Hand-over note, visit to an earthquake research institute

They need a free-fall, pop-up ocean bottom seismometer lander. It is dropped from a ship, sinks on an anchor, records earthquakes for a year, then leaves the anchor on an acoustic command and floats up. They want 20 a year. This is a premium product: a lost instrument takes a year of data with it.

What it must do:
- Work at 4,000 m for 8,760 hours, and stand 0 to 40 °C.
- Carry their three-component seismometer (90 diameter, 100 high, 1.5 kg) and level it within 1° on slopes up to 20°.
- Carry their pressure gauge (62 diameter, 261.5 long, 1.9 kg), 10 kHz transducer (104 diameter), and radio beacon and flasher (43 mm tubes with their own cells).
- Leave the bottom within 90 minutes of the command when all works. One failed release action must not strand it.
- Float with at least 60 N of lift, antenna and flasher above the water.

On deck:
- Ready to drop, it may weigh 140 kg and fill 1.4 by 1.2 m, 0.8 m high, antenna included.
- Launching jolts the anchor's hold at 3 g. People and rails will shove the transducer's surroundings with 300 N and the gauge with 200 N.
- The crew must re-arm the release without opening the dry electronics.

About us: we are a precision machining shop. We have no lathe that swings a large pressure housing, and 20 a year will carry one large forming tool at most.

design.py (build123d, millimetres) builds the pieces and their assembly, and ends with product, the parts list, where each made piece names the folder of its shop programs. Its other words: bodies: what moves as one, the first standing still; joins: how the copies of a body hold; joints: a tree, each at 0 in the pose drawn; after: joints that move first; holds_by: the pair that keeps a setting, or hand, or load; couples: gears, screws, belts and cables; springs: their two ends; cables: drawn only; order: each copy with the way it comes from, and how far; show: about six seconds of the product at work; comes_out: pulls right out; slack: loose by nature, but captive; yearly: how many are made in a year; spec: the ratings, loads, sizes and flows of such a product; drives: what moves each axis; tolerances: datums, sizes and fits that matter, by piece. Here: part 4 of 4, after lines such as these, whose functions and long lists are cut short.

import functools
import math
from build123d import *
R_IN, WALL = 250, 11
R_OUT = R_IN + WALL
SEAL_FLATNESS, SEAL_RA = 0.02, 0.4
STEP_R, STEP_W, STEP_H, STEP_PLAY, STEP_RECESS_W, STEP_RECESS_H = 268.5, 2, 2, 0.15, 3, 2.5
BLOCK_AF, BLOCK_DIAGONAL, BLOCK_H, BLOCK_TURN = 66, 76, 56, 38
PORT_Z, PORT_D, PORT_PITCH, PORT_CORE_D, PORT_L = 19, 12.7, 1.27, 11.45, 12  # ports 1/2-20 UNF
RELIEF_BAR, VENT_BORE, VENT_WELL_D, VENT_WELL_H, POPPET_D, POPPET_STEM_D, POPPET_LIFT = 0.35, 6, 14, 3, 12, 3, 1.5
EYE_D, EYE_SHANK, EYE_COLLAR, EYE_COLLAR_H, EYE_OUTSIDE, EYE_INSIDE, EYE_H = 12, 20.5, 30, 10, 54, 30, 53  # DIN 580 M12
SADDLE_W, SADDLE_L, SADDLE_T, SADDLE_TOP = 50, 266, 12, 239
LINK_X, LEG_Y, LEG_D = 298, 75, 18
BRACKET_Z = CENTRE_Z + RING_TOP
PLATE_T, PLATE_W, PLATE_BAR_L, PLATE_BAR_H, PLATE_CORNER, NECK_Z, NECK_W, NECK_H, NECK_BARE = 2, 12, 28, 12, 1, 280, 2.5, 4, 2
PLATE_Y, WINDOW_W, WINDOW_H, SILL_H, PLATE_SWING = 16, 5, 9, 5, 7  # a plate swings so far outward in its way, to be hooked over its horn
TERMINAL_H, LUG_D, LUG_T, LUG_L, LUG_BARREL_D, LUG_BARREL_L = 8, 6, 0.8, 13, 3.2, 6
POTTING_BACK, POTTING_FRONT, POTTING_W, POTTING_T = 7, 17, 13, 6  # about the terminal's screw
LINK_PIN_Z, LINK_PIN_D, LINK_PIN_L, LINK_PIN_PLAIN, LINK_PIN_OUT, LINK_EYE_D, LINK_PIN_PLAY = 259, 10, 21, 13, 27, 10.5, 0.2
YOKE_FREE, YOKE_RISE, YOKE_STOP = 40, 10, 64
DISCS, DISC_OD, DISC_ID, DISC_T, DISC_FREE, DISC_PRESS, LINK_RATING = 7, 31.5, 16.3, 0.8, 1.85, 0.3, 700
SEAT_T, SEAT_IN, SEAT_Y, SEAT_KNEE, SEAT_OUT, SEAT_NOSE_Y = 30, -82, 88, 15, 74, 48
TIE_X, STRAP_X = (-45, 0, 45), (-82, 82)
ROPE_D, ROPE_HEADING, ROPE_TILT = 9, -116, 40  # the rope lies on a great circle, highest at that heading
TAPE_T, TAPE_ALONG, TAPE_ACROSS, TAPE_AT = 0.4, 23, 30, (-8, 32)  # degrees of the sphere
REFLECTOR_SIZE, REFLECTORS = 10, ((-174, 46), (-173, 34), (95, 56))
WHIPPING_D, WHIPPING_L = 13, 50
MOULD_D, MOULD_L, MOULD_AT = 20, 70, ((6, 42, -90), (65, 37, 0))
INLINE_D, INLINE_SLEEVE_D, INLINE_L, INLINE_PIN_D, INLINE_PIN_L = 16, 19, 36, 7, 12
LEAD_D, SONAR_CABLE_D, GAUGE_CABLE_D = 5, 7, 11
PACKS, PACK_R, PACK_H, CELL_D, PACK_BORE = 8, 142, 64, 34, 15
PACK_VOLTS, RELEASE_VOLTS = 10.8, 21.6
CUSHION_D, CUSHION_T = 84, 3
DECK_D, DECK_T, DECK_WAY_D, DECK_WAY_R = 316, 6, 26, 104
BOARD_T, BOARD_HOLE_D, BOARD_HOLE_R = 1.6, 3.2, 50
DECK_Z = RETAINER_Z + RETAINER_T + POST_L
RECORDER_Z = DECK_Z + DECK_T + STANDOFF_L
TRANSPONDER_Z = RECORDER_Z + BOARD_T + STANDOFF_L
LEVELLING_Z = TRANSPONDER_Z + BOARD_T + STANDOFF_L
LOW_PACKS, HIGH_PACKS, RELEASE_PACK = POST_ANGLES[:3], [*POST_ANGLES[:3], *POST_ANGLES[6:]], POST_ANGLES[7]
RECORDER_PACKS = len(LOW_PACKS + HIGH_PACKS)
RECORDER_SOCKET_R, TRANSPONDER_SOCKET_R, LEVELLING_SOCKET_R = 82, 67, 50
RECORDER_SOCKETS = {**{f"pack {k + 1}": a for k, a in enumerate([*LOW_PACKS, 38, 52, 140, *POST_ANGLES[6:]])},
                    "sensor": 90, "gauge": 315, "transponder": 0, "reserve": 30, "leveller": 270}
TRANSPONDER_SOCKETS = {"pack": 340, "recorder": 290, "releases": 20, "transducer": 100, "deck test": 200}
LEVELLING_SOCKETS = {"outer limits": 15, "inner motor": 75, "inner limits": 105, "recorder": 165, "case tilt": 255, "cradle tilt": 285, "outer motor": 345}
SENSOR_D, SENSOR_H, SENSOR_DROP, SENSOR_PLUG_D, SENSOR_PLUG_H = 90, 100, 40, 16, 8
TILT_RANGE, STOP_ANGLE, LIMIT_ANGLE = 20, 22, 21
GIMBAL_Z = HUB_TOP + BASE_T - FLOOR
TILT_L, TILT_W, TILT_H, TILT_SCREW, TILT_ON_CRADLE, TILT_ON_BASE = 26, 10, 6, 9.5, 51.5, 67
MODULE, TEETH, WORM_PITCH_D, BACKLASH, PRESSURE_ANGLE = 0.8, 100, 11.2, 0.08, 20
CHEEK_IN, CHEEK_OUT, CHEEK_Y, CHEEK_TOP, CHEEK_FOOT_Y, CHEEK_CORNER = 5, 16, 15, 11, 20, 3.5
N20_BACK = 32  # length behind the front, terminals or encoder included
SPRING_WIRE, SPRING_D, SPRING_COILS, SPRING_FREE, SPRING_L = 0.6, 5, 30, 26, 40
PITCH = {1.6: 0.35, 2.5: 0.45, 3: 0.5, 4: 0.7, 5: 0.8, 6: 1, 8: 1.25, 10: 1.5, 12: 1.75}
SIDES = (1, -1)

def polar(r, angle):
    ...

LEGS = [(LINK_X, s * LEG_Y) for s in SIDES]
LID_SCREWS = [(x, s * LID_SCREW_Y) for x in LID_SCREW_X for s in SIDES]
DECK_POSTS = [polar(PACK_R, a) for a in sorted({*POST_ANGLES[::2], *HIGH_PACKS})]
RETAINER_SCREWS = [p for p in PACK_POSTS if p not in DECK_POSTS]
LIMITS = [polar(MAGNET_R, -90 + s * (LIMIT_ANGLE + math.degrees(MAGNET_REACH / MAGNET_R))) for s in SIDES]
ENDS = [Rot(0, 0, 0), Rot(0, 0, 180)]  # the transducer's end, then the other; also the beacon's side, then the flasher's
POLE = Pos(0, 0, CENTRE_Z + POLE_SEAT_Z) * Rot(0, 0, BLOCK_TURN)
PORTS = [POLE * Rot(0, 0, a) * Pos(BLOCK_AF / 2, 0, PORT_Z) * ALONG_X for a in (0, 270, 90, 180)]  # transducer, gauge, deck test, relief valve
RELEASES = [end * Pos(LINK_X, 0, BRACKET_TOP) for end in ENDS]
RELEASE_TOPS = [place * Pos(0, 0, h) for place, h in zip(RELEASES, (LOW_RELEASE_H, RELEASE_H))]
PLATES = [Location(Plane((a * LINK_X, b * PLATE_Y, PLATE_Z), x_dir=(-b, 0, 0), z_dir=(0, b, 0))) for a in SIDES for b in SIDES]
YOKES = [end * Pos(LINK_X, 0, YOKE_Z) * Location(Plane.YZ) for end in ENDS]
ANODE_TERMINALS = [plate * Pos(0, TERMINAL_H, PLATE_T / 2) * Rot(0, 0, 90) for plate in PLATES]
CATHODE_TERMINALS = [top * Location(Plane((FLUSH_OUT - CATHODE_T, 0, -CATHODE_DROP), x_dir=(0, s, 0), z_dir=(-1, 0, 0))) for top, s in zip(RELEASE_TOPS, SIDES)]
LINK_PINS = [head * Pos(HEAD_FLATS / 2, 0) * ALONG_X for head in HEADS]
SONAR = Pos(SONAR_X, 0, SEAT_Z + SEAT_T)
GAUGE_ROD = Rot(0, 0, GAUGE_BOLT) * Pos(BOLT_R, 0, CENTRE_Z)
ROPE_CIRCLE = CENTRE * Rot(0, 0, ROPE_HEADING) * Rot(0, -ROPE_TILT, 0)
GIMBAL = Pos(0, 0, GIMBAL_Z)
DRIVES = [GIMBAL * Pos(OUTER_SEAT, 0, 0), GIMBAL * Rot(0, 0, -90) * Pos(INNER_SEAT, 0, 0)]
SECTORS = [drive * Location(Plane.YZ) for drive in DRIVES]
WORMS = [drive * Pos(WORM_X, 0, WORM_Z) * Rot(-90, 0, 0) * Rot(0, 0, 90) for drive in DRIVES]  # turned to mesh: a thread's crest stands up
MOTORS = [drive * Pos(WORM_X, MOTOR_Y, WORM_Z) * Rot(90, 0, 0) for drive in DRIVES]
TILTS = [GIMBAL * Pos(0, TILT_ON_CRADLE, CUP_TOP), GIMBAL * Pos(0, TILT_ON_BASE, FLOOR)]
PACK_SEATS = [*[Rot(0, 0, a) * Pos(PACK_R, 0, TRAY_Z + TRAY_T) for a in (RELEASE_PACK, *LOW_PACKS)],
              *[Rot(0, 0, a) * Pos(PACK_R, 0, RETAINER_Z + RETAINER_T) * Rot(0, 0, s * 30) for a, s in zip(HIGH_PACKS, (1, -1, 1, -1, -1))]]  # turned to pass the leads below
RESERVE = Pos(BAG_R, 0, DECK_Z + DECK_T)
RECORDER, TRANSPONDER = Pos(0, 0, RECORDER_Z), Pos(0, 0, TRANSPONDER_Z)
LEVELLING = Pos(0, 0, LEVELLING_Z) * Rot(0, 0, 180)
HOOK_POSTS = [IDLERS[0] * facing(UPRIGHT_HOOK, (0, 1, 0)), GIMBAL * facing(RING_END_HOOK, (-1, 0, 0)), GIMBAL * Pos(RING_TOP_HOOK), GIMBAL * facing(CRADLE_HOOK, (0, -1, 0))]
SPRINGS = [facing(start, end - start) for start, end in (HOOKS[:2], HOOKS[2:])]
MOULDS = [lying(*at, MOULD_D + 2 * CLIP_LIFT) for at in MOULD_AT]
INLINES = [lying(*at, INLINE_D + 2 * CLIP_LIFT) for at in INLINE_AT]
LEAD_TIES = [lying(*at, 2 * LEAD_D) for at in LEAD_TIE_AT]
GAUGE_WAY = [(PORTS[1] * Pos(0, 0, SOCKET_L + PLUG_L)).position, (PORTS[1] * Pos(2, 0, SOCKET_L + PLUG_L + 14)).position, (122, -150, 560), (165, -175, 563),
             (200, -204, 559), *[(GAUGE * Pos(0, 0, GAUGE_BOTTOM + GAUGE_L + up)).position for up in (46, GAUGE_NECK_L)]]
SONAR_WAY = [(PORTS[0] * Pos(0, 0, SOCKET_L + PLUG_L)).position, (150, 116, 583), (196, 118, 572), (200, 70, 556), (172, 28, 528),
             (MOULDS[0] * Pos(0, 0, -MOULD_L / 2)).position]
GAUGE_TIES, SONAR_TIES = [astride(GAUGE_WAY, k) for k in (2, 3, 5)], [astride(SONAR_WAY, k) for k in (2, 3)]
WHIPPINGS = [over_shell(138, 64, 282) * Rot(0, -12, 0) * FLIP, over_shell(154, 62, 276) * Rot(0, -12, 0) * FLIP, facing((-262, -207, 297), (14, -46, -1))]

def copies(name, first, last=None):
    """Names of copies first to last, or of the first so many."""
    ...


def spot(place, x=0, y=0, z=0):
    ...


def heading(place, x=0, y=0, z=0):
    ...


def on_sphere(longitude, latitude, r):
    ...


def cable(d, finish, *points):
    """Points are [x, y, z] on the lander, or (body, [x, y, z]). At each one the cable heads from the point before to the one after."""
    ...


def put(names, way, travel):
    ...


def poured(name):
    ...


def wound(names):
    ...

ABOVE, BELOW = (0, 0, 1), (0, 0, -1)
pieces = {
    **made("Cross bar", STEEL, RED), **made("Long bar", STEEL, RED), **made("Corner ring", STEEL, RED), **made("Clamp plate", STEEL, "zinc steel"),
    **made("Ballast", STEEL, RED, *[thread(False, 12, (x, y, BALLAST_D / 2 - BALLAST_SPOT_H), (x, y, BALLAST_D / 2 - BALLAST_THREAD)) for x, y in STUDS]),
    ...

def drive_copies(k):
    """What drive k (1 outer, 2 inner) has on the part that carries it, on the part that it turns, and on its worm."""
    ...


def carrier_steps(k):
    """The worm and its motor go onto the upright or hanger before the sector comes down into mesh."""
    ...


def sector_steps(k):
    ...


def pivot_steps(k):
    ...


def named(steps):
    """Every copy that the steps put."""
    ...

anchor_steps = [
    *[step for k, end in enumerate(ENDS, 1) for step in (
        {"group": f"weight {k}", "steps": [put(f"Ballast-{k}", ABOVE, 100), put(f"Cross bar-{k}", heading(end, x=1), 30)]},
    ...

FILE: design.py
leveller_steps = [
    put("Leveller base-1", ABOVE, 20), put(copies("Upright dowel", 4), ABOVE, 15), put(["Drive upright-1", "Idle upright-1"], ABOVE, 15),
    put(copies("Upright screw", 4), BELOW, 18), put("Tilt sensor-2", ABOVE, 15), put(copies("Tilt screw", 3, 4), ABOVE, 15), *carrier_steps(1),
    {"group": "gimbal ring", "steps": [put("Gimbal ring-1", ABOVE, 20), *sector_steps(1), put("Worm hanger-1", BELOW, 20),
                                       put(copies("Hanger screw", 2), ABOVE, 30), *carrier_steps(2)]},
    put("@gimbal ring", ABOVE, 80), *pivot_steps(1),
    {"group": "cradle", "steps": [put("Cradle-1", ABOVE, 20), *sector_steps(2), put("Tilt sensor-1", ABOVE, 15), put(copies("Tilt screw", 2), ABOVE, 15)]},
    put("@cradle", ABOVE, 70), *pivot_steps(2), put("Seismometer-1", ABOVE, 80), put("Sensor set screw-1", (0, 1, 0), 20),
    *[put(f"Spring post-{k}", heading(post, z=1), 15) for k, post in enumerate(HOOK_POSTS, 1)],
    put("Gimbal spring-1", (-1, 0, 0), 20), put("Gimbal spring-2", ABOVE, 20)]


def frame_steps(k):
    """Each frame is built on the bench, and goes over the clamp rings from the side."""
    two, four = lambda name: copies(name, 2 * k - 1, 2 * k), lambda name: copies(name, 4 * k - 3, 4 * k)
    out, inward = heading(ENDS[k - 1], x=1), heading(ENDS[k - 1], x=-1)
    return [{"group": f"frame {k}", "steps": [
        put(f"Foot-{k}", ABOVE, 20), put(two("Seating pad"), BELOW, 20), put(four("Pad screw"), BELOW, 20), put(two("Leg"), ABOVE, 20),
        put(f"Bracket plate-{k}", ABOVE, 20), put(two("Leg screw"), BELOW, 100), put(copies(("Transducer post", "Leg nut")[k - 1], 2), ABOVE, 25),
        put(("Low release block-1", "Release block-1")[k - 1], out, 80), put(four("Release washer"), ABOVE, 10), put(four("Release screw"), ABOVE, 20),
        {"group": f"cathode {k}", "steps": [put(f"Cathode-{k}", ABOVE, 20), put(f"Terminal lug-{k + len(PLATES)}", inward, 10),
                                            put(f"Cathode terminal screw-{k}", inward, 10), poured(f"Cathode potting-{k}")]},
        put(f"@cathode {k}", ABOVE, 25), *([put("Block reflector-1", out, 15)] if k == 2 else []), put(two("Cathode screw"), out, 20)]},
        put(f"@frame {k}", out, 80)]


lander_steps = [
    put("Lower hemisphere-1", ABOVE, 50), put("Chassis foot-1", ABOVE, 260), put(copies("Foot screw", 4), ABOVE, 40),
    {"group": "leveller", "steps": leveller_steps}, put("@leveller", ABOVE, 240), put(copies("Base screw", 4), ABOVE, 20),
    put(copies("Tray post", 4), ABOVE, 20),
    {"group": "tray", "steps": [put("Battery tray-1", ABOVE, 20), put(copies("Chassis post", PACKS), ABOVE, 20), put(copies("Post nut", 8), BELOW, 15)]},
    put("@tray", ABOVE, 180), put(copies("Thread-locked chassis screw", 4), ABOVE, 25),
    put([*copies("Recorder battery pack", len(LOW_PACKS)), "Release battery pack-1"], ABOVE, 160), put(copies("Pack cushion", len(LOW_PACKS) + 1), ABOVE, 20),
    put("Pack retainer-1", ABOVE, 90), put(copies("Thread-locked chassis screw", 5, 4 + len(RETAINER_SCREWS)), ABOVE, 25),
    put(copies("Chassis post", PACKS + 1, PACKS + len(DECK_POSTS)), ABOVE, 20),
    put(copies("Recorder battery pack", len(LOW_PACKS) + 1, RECORDER_PACKS), ABOVE, 90), put(copies("Pack cushion", len(LOW_PACKS) + 2, RECORDER_PACKS + 1), ABOVE, 20),
    {"group": "deck", "steps": [
        put("Deck-1", ABOVE, 20), put(copies("Standoff", 4), ABOVE, 15), put("Recorder board-1", ABOVE, 15), put(copies("Standoff", 5, 8), ABOVE, 15),
        put("Transponder board-1", ABOVE, 15), put(copies("Standoff", 9, 12), ABOVE, 15), put("Levelling board-1", ABOVE, 15),
        put(copies("Board screw", 4), ABOVE, 15), put(["Desiccant-1", "Clock reserve pack-1"], ABOVE, 20), wound(["Bag tie-1", "Reserve tie-1"])]},
    put("@deck", ABOVE, 60), put(copies("Deck washer", len(DECK_POSTS)), ABOVE, 10), put(copies("Deck screw", len(DECK_POSTS)), ABOVE, 25),
    put("Main O-ring-1", ABOVE, 15),
    {"group": "upper half", "steps": [
        put("Upper hemisphere-1", ABOVE, 50), put("Pole O-ring-1", ABOVE, 15),
        {"group": "pole", "steps": [
            put("Connector block-1", ABOVE, 20), put("Lifting eye-1", ABOVE, 25),
            *[put(name, heading(port, z=1), 20) for k, port in enumerate(PORTS, 1)
              for name in (f"Port O-ring-{k}", f"Bulkhead connector-{k}" if k < 4 else ["Relief valve-1", "Relief poppet-1"])]]},
        put("@pole", ABOVE, 20), put(copies("Block screw", 4), ABOVE, 70)]},
    put("@upper half", ABOVE, 150), put("Clamp ring-1", BELOW, 270), put("Clamp ring-2", ABOVE, 380),
    put(copies("Ring bolt", 3), BELOW, 60), put(copies("Ring nut", 3), ABOVE, 25),
    *frame_steps(1), *frame_steps(2), put(copies("Ring bolt", 4, 7), BELOW, 60),
    put(copies("Tube holder", 2), BELOW, 30), put(copies("Holder sleeve", 4), BELOW, 30),
    put(copies("Holder washer", 4), BELOW, 10), put(copies("Holder bolt", 4), BELOW, 90), put(copies("Ring nut", 4, 11), ABOVE, 25),
    put("Gauge sleeve-1", ABOVE, 20), put("Gauge sleeve-2", BELOW, 20), put("Gauge bracket-1", heading(GAUGE_ROD, x=1), 40),
    put("Gauge rod-1", ABOVE, 200), put("Gauge nut-1", ABOVE, 20), put("Gauge nut-2", BELOW, 20),
    {"group": "transducer", "steps": [
        put("Transducer seat-1", ABOVE, 20), put(["Transducer base-1", "Transducer head-1", "Transducer cap-1"], ABOVE, 50),
        put(copies("Transducer washer", 4), BELOW, 10), put(copies("Transducer screw", 4), BELOW, 50),
        put(copies("Guard post", 6), ABOVE, 20), put("Guard ring-1", ABOVE, 25), put(copies("Guard screw", 6), ABOVE, 25)]},
    put("@transducer", ABOVE, 40), put(copies("Seat washer", 2), ABOVE, 10), put(copies("Seat bolt", 2), ABOVE, 50),
    put(["Pressure gauge-1", "Gauge connector-1"], heading(GAUGE_ROD, x=1), 60), wound(copies("Gauge band", 3)),
    put(["Beacon tube-1", "Beacon switch cap-1", "Beacon antenna-1"], (0, 1, 0), 50),
    put(["Flasher tube-1", "Flasher switch cap-1", "Flasher head-1", "Flasher lens-1"], (0, -1, 0), 50),
    wound([*copies("Tube tie", 6), *copies("Safety tie", 4), "Whip reflector-1"]),
    *[put(name, heading(port, z=1), 25) for name, port in zip(("Cable plug-1", "Cable plug-2", "Dummy plug-1"), PORTS)],
    *[put(f"Rope tape-{k}", heading(ROPE_CIRCLE * Rot(0, 0, a), x=1), 30) for k, a in enumerate(TAPE_AT, 1)],
    *[put(f"Reflector-{k}", heading(Rot(0, 0, a) * Rot(0, -b, 0), x=1), 15) for k, (a, b) in enumerate(REFLECTORS, 1)],
    *[put(f"{name}-{k}", heading(place, x=1), 25) for k, place in enumerate(MOULDS, 1) for name in ("Mould clip", "Harness mould")],
    *[put(names, heading(place, x=1), 25) for k, place in enumerate(INLINES, 1) for names in (f"Connector clip-{k}", [f"Release socket-{k}", f"Pigtail plug-{k}"])],
    wound([*copies("Lead tie", len(LEAD_TIES)), *copies("Transducer cable tie", len(SONAR_TIES)), *copies("Gauge cable tie", len(GAUGE_TIES)),
           *copies("Rope whipping", len(WHIPPINGS))])]


def plate_swing(plate):
    """A plate swings outward on the inner edge of its bar."""
    return {"at": spot(plate, z=-PLATE_T / 2), "axis": heading(plate, x=-1)}


def plate_steps(k):
    """On deck, with the wing nut slack, a new plate comes down aslant through its block, under the transducer from the side, and is swung in over its horn."""
    plate = PLATES[k - 1]
    out, aslant = heading(plate, z=1), plate * Rot(-PLATE_SWING, 0, 0)
    path = [heading(aslant, y=95), heading(plate, z=40), [120, 0, 0]] if plate.position.X > 0 else [heading(aslant, y=130)]
    return [{"group": f"release link {k}", "steps": [
        put(f"Release plate-{k}", ABOVE, 20), put(f"Terminal lug-{k}", out, 10), put(f"Anode terminal screw-{k}", out, 10),
        put(f"Anode terminal nut-{k}", heading(plate, z=-1), 10), poured(f"Anode potting-{k}")]},
        {"put": [f"@release link {k}"], "turn": {**plate_swing(plate), "angle": PLATE_SWING}, "path": path}]


yoke_steps = [put(copies("Release yoke", 2), ABOVE, 30), *[put(f"Link pin-{k}", heading(pin, z=1), 30) for k, pin in enumerate(LINK_PINS, 1)]]
lid_steps = [put("Release lid-1", ABOVE, 15), put(copies("Lid screw", len(LID_SCREWS)), ABOVE, 20)]

outer, inner = drive_copies(1), drive_copies(2)
YOKE_NAMES, PLATE_NAMES = ("low yoke", "tall yoke"), ("low rear plate", "low front plate", "tall rear plate", "tall front plate")
moving = {
    "gimbal ring": ["Gimbal ring-1", "Worm hanger-1", *copies("Hanger screw", 2), *copies("Spring post", 2, 3), "Gimbal spring-2", *outer[1], *inner[0]],
    "cradle": ["Cradle-1", "Seismometer-1", "Sensor set screw-1", "Tilt sensor-1", *copies("Tilt screw", 2), "Spring post-4", *inner[1]],
    "outer worm": outer[2], "inner worm": inner[2], "low link pin": ["Link pin-1"], "tall link pin": ["Link pin-2"], "poppet": ["Relief poppet-1"],
    **{name: [f"Release yoke-{k}"] for k, name in enumerate(YOKE_NAMES, 1)}, **{name: named(plate_steps(k)) for k, name in enumerate(PLATE_NAMES, 1)}}
lander = [name for name in named(lander_steps + lid_steps) if not any(name in body for body in moving.values())]


# ================================================================ cables
def into(board, r, angle):
    """The last stretch of a lead, down into its socket."""
    return [spot(board * Rot(0, 0, angle), r + out, 0, BOARD_T + up) for out, up in ((6, 26), (0, 12), (0, 0))]


def recorder_socket(name):
    return into(RECORDER, RECORDER_SOCKET_R, RECORDER_SOCKETS[name])


def transponder_socket(name):
    return into(TRANSPONDER, TRANSPONDER_SOCKET_R, TRANSPONDER_SOCKETS[name])


def levelling_socket(name):
    return into(LEVELLING, LEVELLING_SOCKET_R, LEVELLING_SOCKETS[name])


def round_at(r, angle, z):
    return spot(Rot(0, 0, angle), r, 0, z)


def pack_leads(place, socket):
    """From the pack's top, up past the edges of retainer and deck."""
    out, angle = CUSHION_D / 2 + 4, math.degrees(math.atan2(socket[0][1], socket[0][0]))
    return [cable(1.8, finish, spot(place, out, 3 * turn, PACK_H), *[[*spot(place, out, 3 * turn)[:2], DECK_Z + up] for up in (2, 15)],
                  round_at(PACK_R - 10, angle + turn, socket[0][2] + 14), *[spot(Rot(0, 0, turn), *p) for p in socket])
            for finish, turn in (("red rubber", -1), ("black rubber", 1))]


def bearing_of(point):
    return math.degrees(math.atan2(point[1], point[0]))


def pole_lead(port, r, socket):
    """1.2 m long, and laid in a loose turn over the boards: the upper half can be set down beside the lower with every plug in."""
    coil = [round_at(r - max(0, 50 - 25 * k), bearing_of(socket[0]) - 45 * (10 - k), LEVELLING_Z + 86 - 3.5 * k) for k in range(10)]
    return cable(3, "grey rubber", spot(port, z=-PORT_L), spot(port, z=-PORT_L - 6), spot(port, 11, 0, 4.5 - BLOCK_AF / 2), spot(port, 60, 0, 4.5 - BLOCK_AF / 2),
                 *coil, *socket)


def through_deck(side, x, socket):
    """From under the deck through one of its two slots, past the lower boards and over into a socket of the top one."""
    start, end = 90 * side, bearing_of(socket[0])
    half_way = start + ((end - start + 180) % 360 - 180) / 2
    return [*[[x, side * DECK_WAY_R, z] for z in (DECK_Z - 14, DECK_Z + 8, LEVELLING_Z + 10)], round_at(80, half_way, LEVELLING_Z + 42), *socket]


def release_leads(k, *ways):
    """From the in-line connectors at end k, all down through the block's open top: each plate's pigtail along its way, and the cathode's lead, which stays."""
    first = INLINES[2 * k]
    over = lambda x, y, z: spot(RELEASE_TOPS[k], x, SIDES[k] * y, z)
    into_lug = lambda terminal, start: [spot(terminal, x, 0, LUG_BARREL_D / 2) for x in (start, LUG_L)]
    return [*[cable(3, "white rubber", spot(INLINES[n], z=INLINE_L), spot(INLINES[n], 2, 0, INLINE_L + 12), *[over(*point) for point in way],
                    *[(PLATE_NAMES[n], point) for point in into_lug(ANODE_TERMINALS[n], POTTING_FRONT)]) for n, way in enumerate(ways, 2 * k)],
            cable(3, "black rubber", spot(first, z=-INLINE_L), spot(first, 10, 0, 4 - INLINE_L), spot(first, 13, 0, INLINE_L / 2), over(-6, 62, 17),
                  over(16, 46, 20), over(21, 31, 3), *into_lug(CATHODE_TERMINALS[k], LUG_L + 8))]


def near_gimbal(body, x, y, z):
    return body, spot(GIMBAL, x, y, z)


def points_of(way):
    return [spot(Pos(point)) for point in way]


def ends_of(place, length):
    return [spot(place, z=s * length / 2) for s in (-1, 1)]


def hitch(place, *corners):
    """One side of a knot about that place, then the other, mirrored, backward."""
    return [spot(place, s * x, y, z) for s in SIDES for x, y, z in corners[::s]]


leg_top = ENDS[1] * Pos(*LEGS[0], BRACKET_Z - ROPE_D)
eye = POLE * Pos(0, 0, BLOCK_H + EYE_H - EYE_OUTSIDE / 2)
branch, fork = (ends_of(place, MOULD_L) for place in MOULDS)

# Recorder rail: eight packs in parallel, 10.8 V, each through a 1 A fuse and a blocking diode on the recorder board; 28 mA mean at most, 0.3 A while levelling.
#   A year takes 249 Ah of the 304, of which 260 are there at 0 C. It feeds the recorder's 3.3 V step-down converter and, each through a switch of its own,
#   the seismometer (250 mA fuse, sensor cable), the pressure gauge (28 mA limit, 63 mA fuse, pole lead and outside cable) and the levelling board.
#   The three are off until the record starts, and from its set end or 9.3 V; a gauge that runs into its limit is cut off. The clock alone takes 6 mA.
# Clock reserve: one pack, 7.2 V, through a 250 mA fuse and a diode to the converter alone. It takes over from flat packs and keeps time for 70 days.
# A sensor on the recorder board reads pressure and damp in the sphere, over the deck port before the drop and before opening, and by sound from the sea bed.
# Levelling board: a bridge and a series resistor for each gear motor, 10.8 V, 0.12 A stalled (motor cable, with the encoder's four cores); 3.3 V to four limit switches and two tilt sensors.
# Release rail: one pack, 21.6 V, through a 2 A fuse on the transponder board. No fault in the sea can blow it: each of the four plates' outputs is
#   limited to 0.8 A and the transmitter to 0.43 A, they take turns, and each has a fuse of its own.
#   Each plate has its own core and in-line connector, and either cathode serves all. The command burns the rear plate at each end, then the front ones.
#   Listening takes 0.6 mA with the controller asleep, 5 Ah a year, and all four burns 1.6 Ah, of the 10 Ah that are there at 0 C.
# Plugs: JST VH for 21.6 V, XH for 10.8 V and the transducer, PH for 3.3 V and the reserve. But for the recorder's packs, no two leads have a plug of the same series and ways.
# The worms hold unpowered. There is no stop button: time-outs in the controllers cut motors and release current.
# Beacon and flasher have their own cells.
cables = [
    cable(GAUGE_CABLE_D, "black rubber", *points_of(GAUGE_WAY)),
    cable(SONAR_CABLE_D, "black rubber", *points_of(SONAR_WAY), branch[1], [262, 8, 412], [318, 0, 386], spot(SONAR, z=-SEAT_T - 38), spot(SONAR, z=-SEAT_T - 10)),
    cable(SONAR_CABLE_D, "black rubber", branch[1], on_sphere(14, 29, 272), on_sphere(31, 31, 268), on_sphere(45, 35, 270), *fork),
    cable(LEAD_D, "black rubber", fork[1], *[on_sphere(a, b, R_OUT + up) for a, b, up in ((81, 41, 5), (72, 49, 4), (50, 49, 4), (40, 40, 6), (40, 32, 16), (45, 21, 14), (44, 13, 6))],
          *ends_of(INLINES[0], 2 * INLINE_L)),
    cable(LEAD_D, "black rubber", fork[1], *map(spot, LEAD_TIES[:2]), on_sphere(114, 26.5, R_OUT + 13), spot(LEAD_TIES[2]), on_sphere(136, 15, R_OUT + 6),
          *ends_of(INLINES[2], 2 * INLINE_L)),
    cable(LEAD_D, "black rubber", on_sphere(40, 32, R_OUT + 16), on_sphere(43, 20, R_OUT + 8), *ends_of(INLINES[1], 2 * INLINE_L)),
    cable(LEAD_D, "black rubber", spot(LEAD_TIES[2]), on_sphere(135, 17.5, R_OUT + 8), *ends_of(INLINES[3], 2 * INLINE_L)),
    *release_leads(0, [(-8, 59, 12), (-1, 33, 19)], [(-16, 56, 30), (-4, 0, 23)]),
    *release_leads(1, [(-8, 59, 12), (12, 44, 16), (17, 31, 2), (8, 25, -10)], [(-8, 58, 20), (12, 41, 21), (17, 26, 3), (10, 12, -7), (3, -7, -8)]),

    # A stay from the connector block keeps the gauge's cable from swinging
    cable(2.5, "black rubber", spot(POLE, -BLOCK_AF / 2 - 2, -24, 3), spot(POLE, -26, -BLOCK_AF / 2 - 3, 2), on_sphere(-68, 68, R_OUT + 4), list(GAUGE_WAY[2])),
    *[lead for k in range(1, RECORDER_PACKS + 1) for lead in pack_leads(PACK_SEATS[k], recorder_socket(f"pack {k}"))],
    *pack_leads(PACK_SEATS[0], transponder_socket("pack")),
    *[cable(1.8, finish, spot(RESERVE, -8, 20 + 3 * turn, PACK_H), spot(RESERVE, -16, 20 + 3 * turn, PACK_H + 9),
            *[spot(Rot(0, 0, turn), *p) for p in recorder_socket("reserve")]) for finish, turn in (("red rubber", -1), ("black rubber", 1))],
    pole_lead(PORTS[0], 104, transponder_socket("transducer")), pole_lead(PORTS[0], 112, transponder_socket("releases")),
    pole_lead(PORTS[1], 120, recorder_socket("gauge")), pole_lead(PORTS[2], 128, transponder_socket("deck test")),
    cable(2.5, "grey rubber", *recorder_socket("transponder")[::-1], round_at(96, 345, TRANSPONDER_Z + 22), round_at(88, 305, TRANSPONDER_Z + 40),
          *transponder_socket("recorder")),
    cable(3, "grey rubber", *recorder_socket("leveller")[::-1], round_at(92, 285, LEVELLING_Z + 30), round_at(76, 325, LEVELLING_Z + 46), *levelling_socket("recorder")),
    cable(3, "blue rubber", near_gimbal("cradle", 0, 0, SENSOR_H + SENSOR_PLUG_H - SENSOR_DROP), near_gimbal("cradle", -8, 2, 80), [-55, 25, GIMBAL_Z + 82],
          [-36, 62, GIMBAL_Z + 92], [-10, 84, GIMBAL_Z + 130], [-8, DECK_WAY_R, DECK_Z - 14], [-8, DECK_WAY_R, DECK_Z + 8], [-5, DECK_WAY_R, RECORDER_Z + 22], *recorder_socket("sensor")),
    cable(2.5, "grey rubber", spot(MOTORS[0], z=-N20_BACK), spot(GIMBAL, 62, 53, -38), spot(GIMBAL, 61, 55, -16), spot(GIMBAL, 56, 58, 40), spot(GIMBAL, 22, 72, 88),
          *through_deck(1, 3, levelling_socket("outer motor"))),
    cable(2.5, "grey rubber", ("gimbal ring", spot(MOTORS[1], z=-N20_BACK)), near_gimbal("gimbal ring", 53, -53, -38), near_gimbal("gimbal ring", 56, -49, -14),
          near_gimbal("gimbal ring", 57, -47, 10), spot(GIMBAL, 62, -54, 62), spot(GIMBAL, 20, -76, 100), *through_deck(-1, 4, levelling_socket("inner motor"))),
    *[cable(1.2, "grey rubber", spot(SECTORS[0], x, y, CHEEK_OUT), spot(SECTORS[0], x, y + 5, CHEEK_OUT + 5), spot(SECTORS[0], x, 40, CHEEK_OUT + 4),
            spot(GIMBAL, 56, 48, 84), spot(GIMBAL, 24, 72, 98), *through_deck(1, 7, levelling_socket("outer limits"))) for x, y in LIMITS],
    *[cable(1.2, "grey rubber", *[("gimbal ring", spot(SECTORS[1], x, y + up, CHEEK_OUT + out)) for up, out in ((0, 0), (5, 5), (30, 4))],
            spot(GIMBAL, x + 20, -86, 66), *through_deck(-1, -4, levelling_socket("inner limits"))) for x, y in LIMITS],
    cable(1.5, "grey rubber", ("cradle", spot(TILTS[0], z=TILT_H)), ("cradle", spot(TILTS[0], 0, 2, TILT_H + 10)), spot(GIMBAL, -26, 78, 62),
          *through_deck(1, -1, levelling_socket("cradle tilt"))),
    cable(1.5, "grey rubber", spot(TILTS[1], z=TILT_H), spot(TILTS[1], -6, 6, TILT_H + 10), spot(GIMBAL, -38, 73, -25), spot(GIMBAL, -45, 70, 45),
          *through_deck(1, -4, levelling_socket("case tilt"))),
    # Two ropes of 10 kN, and neither passes under a cable or round the gauge. The lifting strop is a ring, hitched through the eye, and lies loose on the shell
    cable(ROPE_D, "#f1ead8 rope", on_sphere(142, 47, 273), on_sphere(136, 52, 276), *ends_of(WHIPPINGS[0], WHIPPING_L)[::-1], on_sphere(145, 76, 305),
          *hitch(eye, (5, 36, -5), (5, 18, 4), (5, 0, 9), (6, -11, 19), (8, 0, 31), (12, 13, 23), (15, 19, 7), (6, 19, -6)),
          on_sphere(160, 76, 305), *ends_of(WHIPPINGS[1], WHIPPING_L), on_sphere(149, 50, 268), on_sphere(142, 47, 273)),
    # The pick-up line is spliced round a leg of the frame that floats uppermost. It is taped along the shell, and its free end stops short of the gauge
    cable(ROPE_D, "#f1ead8 rope", [-283, -112, 305], *[spot(leg_top, *polar((LEG_D + ROPE_D) / 2 + 1, a)) for a in range(-10, -251, -60)], [-275, -135, 302],
          *ends_of(WHIPPINGS[2], WHIPPING_L), [-246, -247, 298], [-236, -241, 308], [-262, -201, 322], [-328, -140, 358], [-336, -100, 378], [-298, -74, 382],
          on_sphere(-163, 21, 272), *[spot(ROPE_CIRCLE * Rot(0, 0, a), R_OUT + ROPE_D / 2) for a in (-31, -20, -8, 6, 20, 32, 44, 54, 63)]),
]

PIN_TURNS = 360 * LINK_PIN_OUT / PITCH[LINK_PIN_D]
PARTED, TIPPED = {name: PLATE_SWING for name in PLATE_NAMES[::2]}, {name: -YOKE_FREE for name in YOKE_NAMES}
product = {
    "name": "Ocean bottom seismometer lander", "yearly": 20, "pieces": pieces,
    "bodies": {"anchor": named(anchor_steps), "lander": lander, **moving},
    "joins": [
        *[[f"Cross bar-{k}", f"Ballast-{k}", "weld"] for k in (1, 2)],  # stitched MAG fillets
        *[[f"Corner ring-{k}", f"Long bar-{(k + 1) // 2}", "weld"] for k in (1, 2, 3, 4)],
        *[[name, "Upper hemisphere-1", "glue"] for name in copies("Rope tape", 2) + copies("Reflector", 3) + copies("Connector clip", len(INLINES)) + copies("Mould clip", 2)],
        *[[f"{clip}-{k}", f"{held}-{k}", "clamp"] for clip, held, places in (("Connector clip", "Release socket", INLINES), ("Mould clip", "Harness mould", MOULDS))
          for k in range(1, len(places) + 1)],
        *[[f"{name}-{k + 1}", other, "tie"] for name, each in (("Tube tie", len(TIE_X)), ("Safety tie", len(STRAP_X))) for k in range(2 * each)
          for other in (f"Tube holder-{k // each + 1}", ("Beacon tube-1", "Flasher tube-1")[k // each])],
        *[[name, other, "tie"] for name in copies("Gauge band", 3) for other in ("Pressure gauge-1", "Gauge bracket-1")],
        *[[f"{potted}-{k}", f"{piece}-{k}", "glue"] for potted, piece, places in (("Anode potting", "Release plate", PLATES), ("Cathode potting", "Cathode", RELEASES))
          for k in range(1, len(places) + 1)],
        *[[tie, other, "tie"] for tie, held in (("Bag tie-1", "Desiccant-1"), ("Reserve tie-1", "Clock reserve pack-1")) for other in (held, "Deck-1")],
        ["Whip reflector-1", "Beacon antenna-1", "glue"],
        *[[name, "Leveller base-1", "press"] for name in copies("Upright dowel", 4)],
        *[[f"Pivot bearing outer-{k}", holder, "press"] for k, holder in enumerate(("Drive upright-1", "Idle upright-1", "Gimbal ring-1", "Gimbal ring-1"), 1)],
        # The bearings' glue is retaining compound
        *[[f"Pivot bearing inner-{k}", f"Pivot pin-{k}", "glue"] for k in (1, 2, 3, 4)],
        *[join for k, carrier in enumerate(("Drive upright-1", "Worm hanger-1"), 1) for join in (
            [f"Stop pin-{k}", carrier, "press"], [f"Worm bearing outer-{k}", carrier, "glue"], [f"Worm bearing inner-{k}", f"Worm-{k}", "glue"],
            [f"Limit magnet-{k}", f"Sector-{k}", "glue"])]],
    "joints": [
        # Buoyancy lifts the freed instrument all the way to the surface
        {"name": "anchor release", "type": "slide", "on": "anchor", "moves": "lander", "at": [0, 0, SADDLE_TOP], "axis": [0, 0, 1], "range": [0, 400],
         "comes_out": True, "holds_by": "load", "after": {**PARTED, **TIPPED}},
        # A plate hangs in its way like a swing, and is swung only on deck. At sea its neck dissolves and its window drops off the horn.
        *[{"name": name, "type": "hinge", "on": "lander", "moves": name, **plate_swing(plate), "range": [0, PLATE_SWING], "slack": True}
          for name, plate in zip(PLATE_NAMES, PLATES)],
        *[{"name": name, "type": "hinge", "on": "anchor", "moves": name, "at": spot(yoke), "axis": [1, 0, 0], "range": [-YOKE_STOP, YOKE_STOP], "holds_by": "load",
           "after": {plate: PLATE_SWING for plate in PLATE_NAMES[2 * k:2 * k + 2]}} for k, (name, yoke) in enumerate(zip(YOKE_NAMES, YOKES))],
        # A pin is turned only on deck
        *[{"name": name, "type": "screw", "on": "anchor", "moves": name, "at": spot(pin), "axis": heading(pin, z=1), "pitch": PITCH[LINK_PIN_D],
           "range": [0, PIN_TURNS], "comes_out": True} for name, pin in zip(("low link pin", "tall link pin"), LINK_PINS)],
        {"name": "relief valve", "type": "slide", "on": "lander", "moves": "poppet", "at": spot(PORTS[3]), "axis": heading(PORTS[3], z=1),
         "range": [0, POPPET_LIFT], "holds_by": "load"},
        *[joint for side, on, moves, drive, worm_place in zip(("outer", "inner"), ("lander", "gimbal ring"), ("gimbal ring", "cradle"), DRIVES, WORMS) for joint in (
            {"name": f"{side} gimbal", "type": "hinge", "on": on, "moves": moves, "at": spot(GIMBAL), "axis": heading(drive, x=1), "range": [-TILT_RANGE, TILT_RANGE]},
            {"name": f"{side} worm", "type": "hinge", "on": on, "moves": f"{side} worm", "at": spot(worm_place), "axis": heading(worm_place, z=1)})]],
    "couples": [{"follows": f"{side} worm", "drive": f"{side} gimbal", "ratio": -TEETH, "between": [f"Worm-{k}", f"Sector-{k}"]}
                for k, side in enumerate(("outer", "inner"), 1)],
    # The gear motor gives 0.03 N m; the worm multiplies that by 100 and passes a third of it.
    # There is no brake as such: the worm locks itself, and the spring takes up its play
    "drives": [{"joint": f"{side} gimbal", "by": [f"Gear motor-{k}", f"Motor shaft-{k}"], "rated": 0.5, "peak": 1, "speed": 4, "brake": True}
               for k, side in enumerate(("outer", "inner"), 1)],
    "springs": [{"copy": f"Gimbal spring-{k}", "from": [on, spot(place)], "to": [moves, spot(place, z=SPRING_L)]}
                for k, (place, on, moves) in enumerate(zip(SPRINGS, ("lander", "gimbal ring"), ("gimbal ring", "cradle")), 1)],
    "cables": cables,
    "order": [*anchor_steps, *yoke_steps, {"group": "lander", "steps": lander_steps}, put("@lander", ABOVE, 400),
              *[step for k in range(1, len(PLATES) + 1) for step in plate_steps(k)], *lid_steps],
    "show": [{"move": {"outer gimbal": 20, "inner gimbal": -20}, "seconds": 1}, {"move": {"outer gimbal": -20, "inner gimbal": 20}, "seconds": 1.2},
             {"move": {"outer gimbal": 0, "inner gimbal": 0}, "seconds": 0.8},
             {"move": PARTED, "seconds": 0.4}, {"move": {**TIPPED, "anchor release": YOKE_RISE}, "seconds": 0.6},
             {"move": {"anchor release": 400}, "seconds": 2.5}],
    "tolerances": {name: {"datums": [[R_IN + WALL / 2, 0, 0], [register, 0, z]], "features": [{"at": [R_IN + WALL / 2, 0, 0], "place": SEAL_FLATNESS / 2, "ra": SEAL_RA}]}
                   for name, register, z in (("Upper hemisphere", STEP_R - STEP_PLAY, STEP_H / 2), ("Lower hemisphere", STEP_R, -STEP_H / 2))},
    # The loads: the anchor on its links, and a shove at guard and gauge
    "spec": {"grams": 110000, "depth_m": 4000, "volts": PACK_VOLTS, "watts": 0.3, "run_hours": 8760, "celsius": [0, 40], "use": "outdoor, wet, sea water",
             "loads": [{"joint": "anchor release", "newtons": 2 * LINK_RATING}, {"on": "Guard ring-1", "newtons": 300, "way": [-1, 0, 0]},
                       {"on": "Pressure gauge-1", "newtons": 200, "way": heading(GAUGE_ROD, x=-1)}]},
}
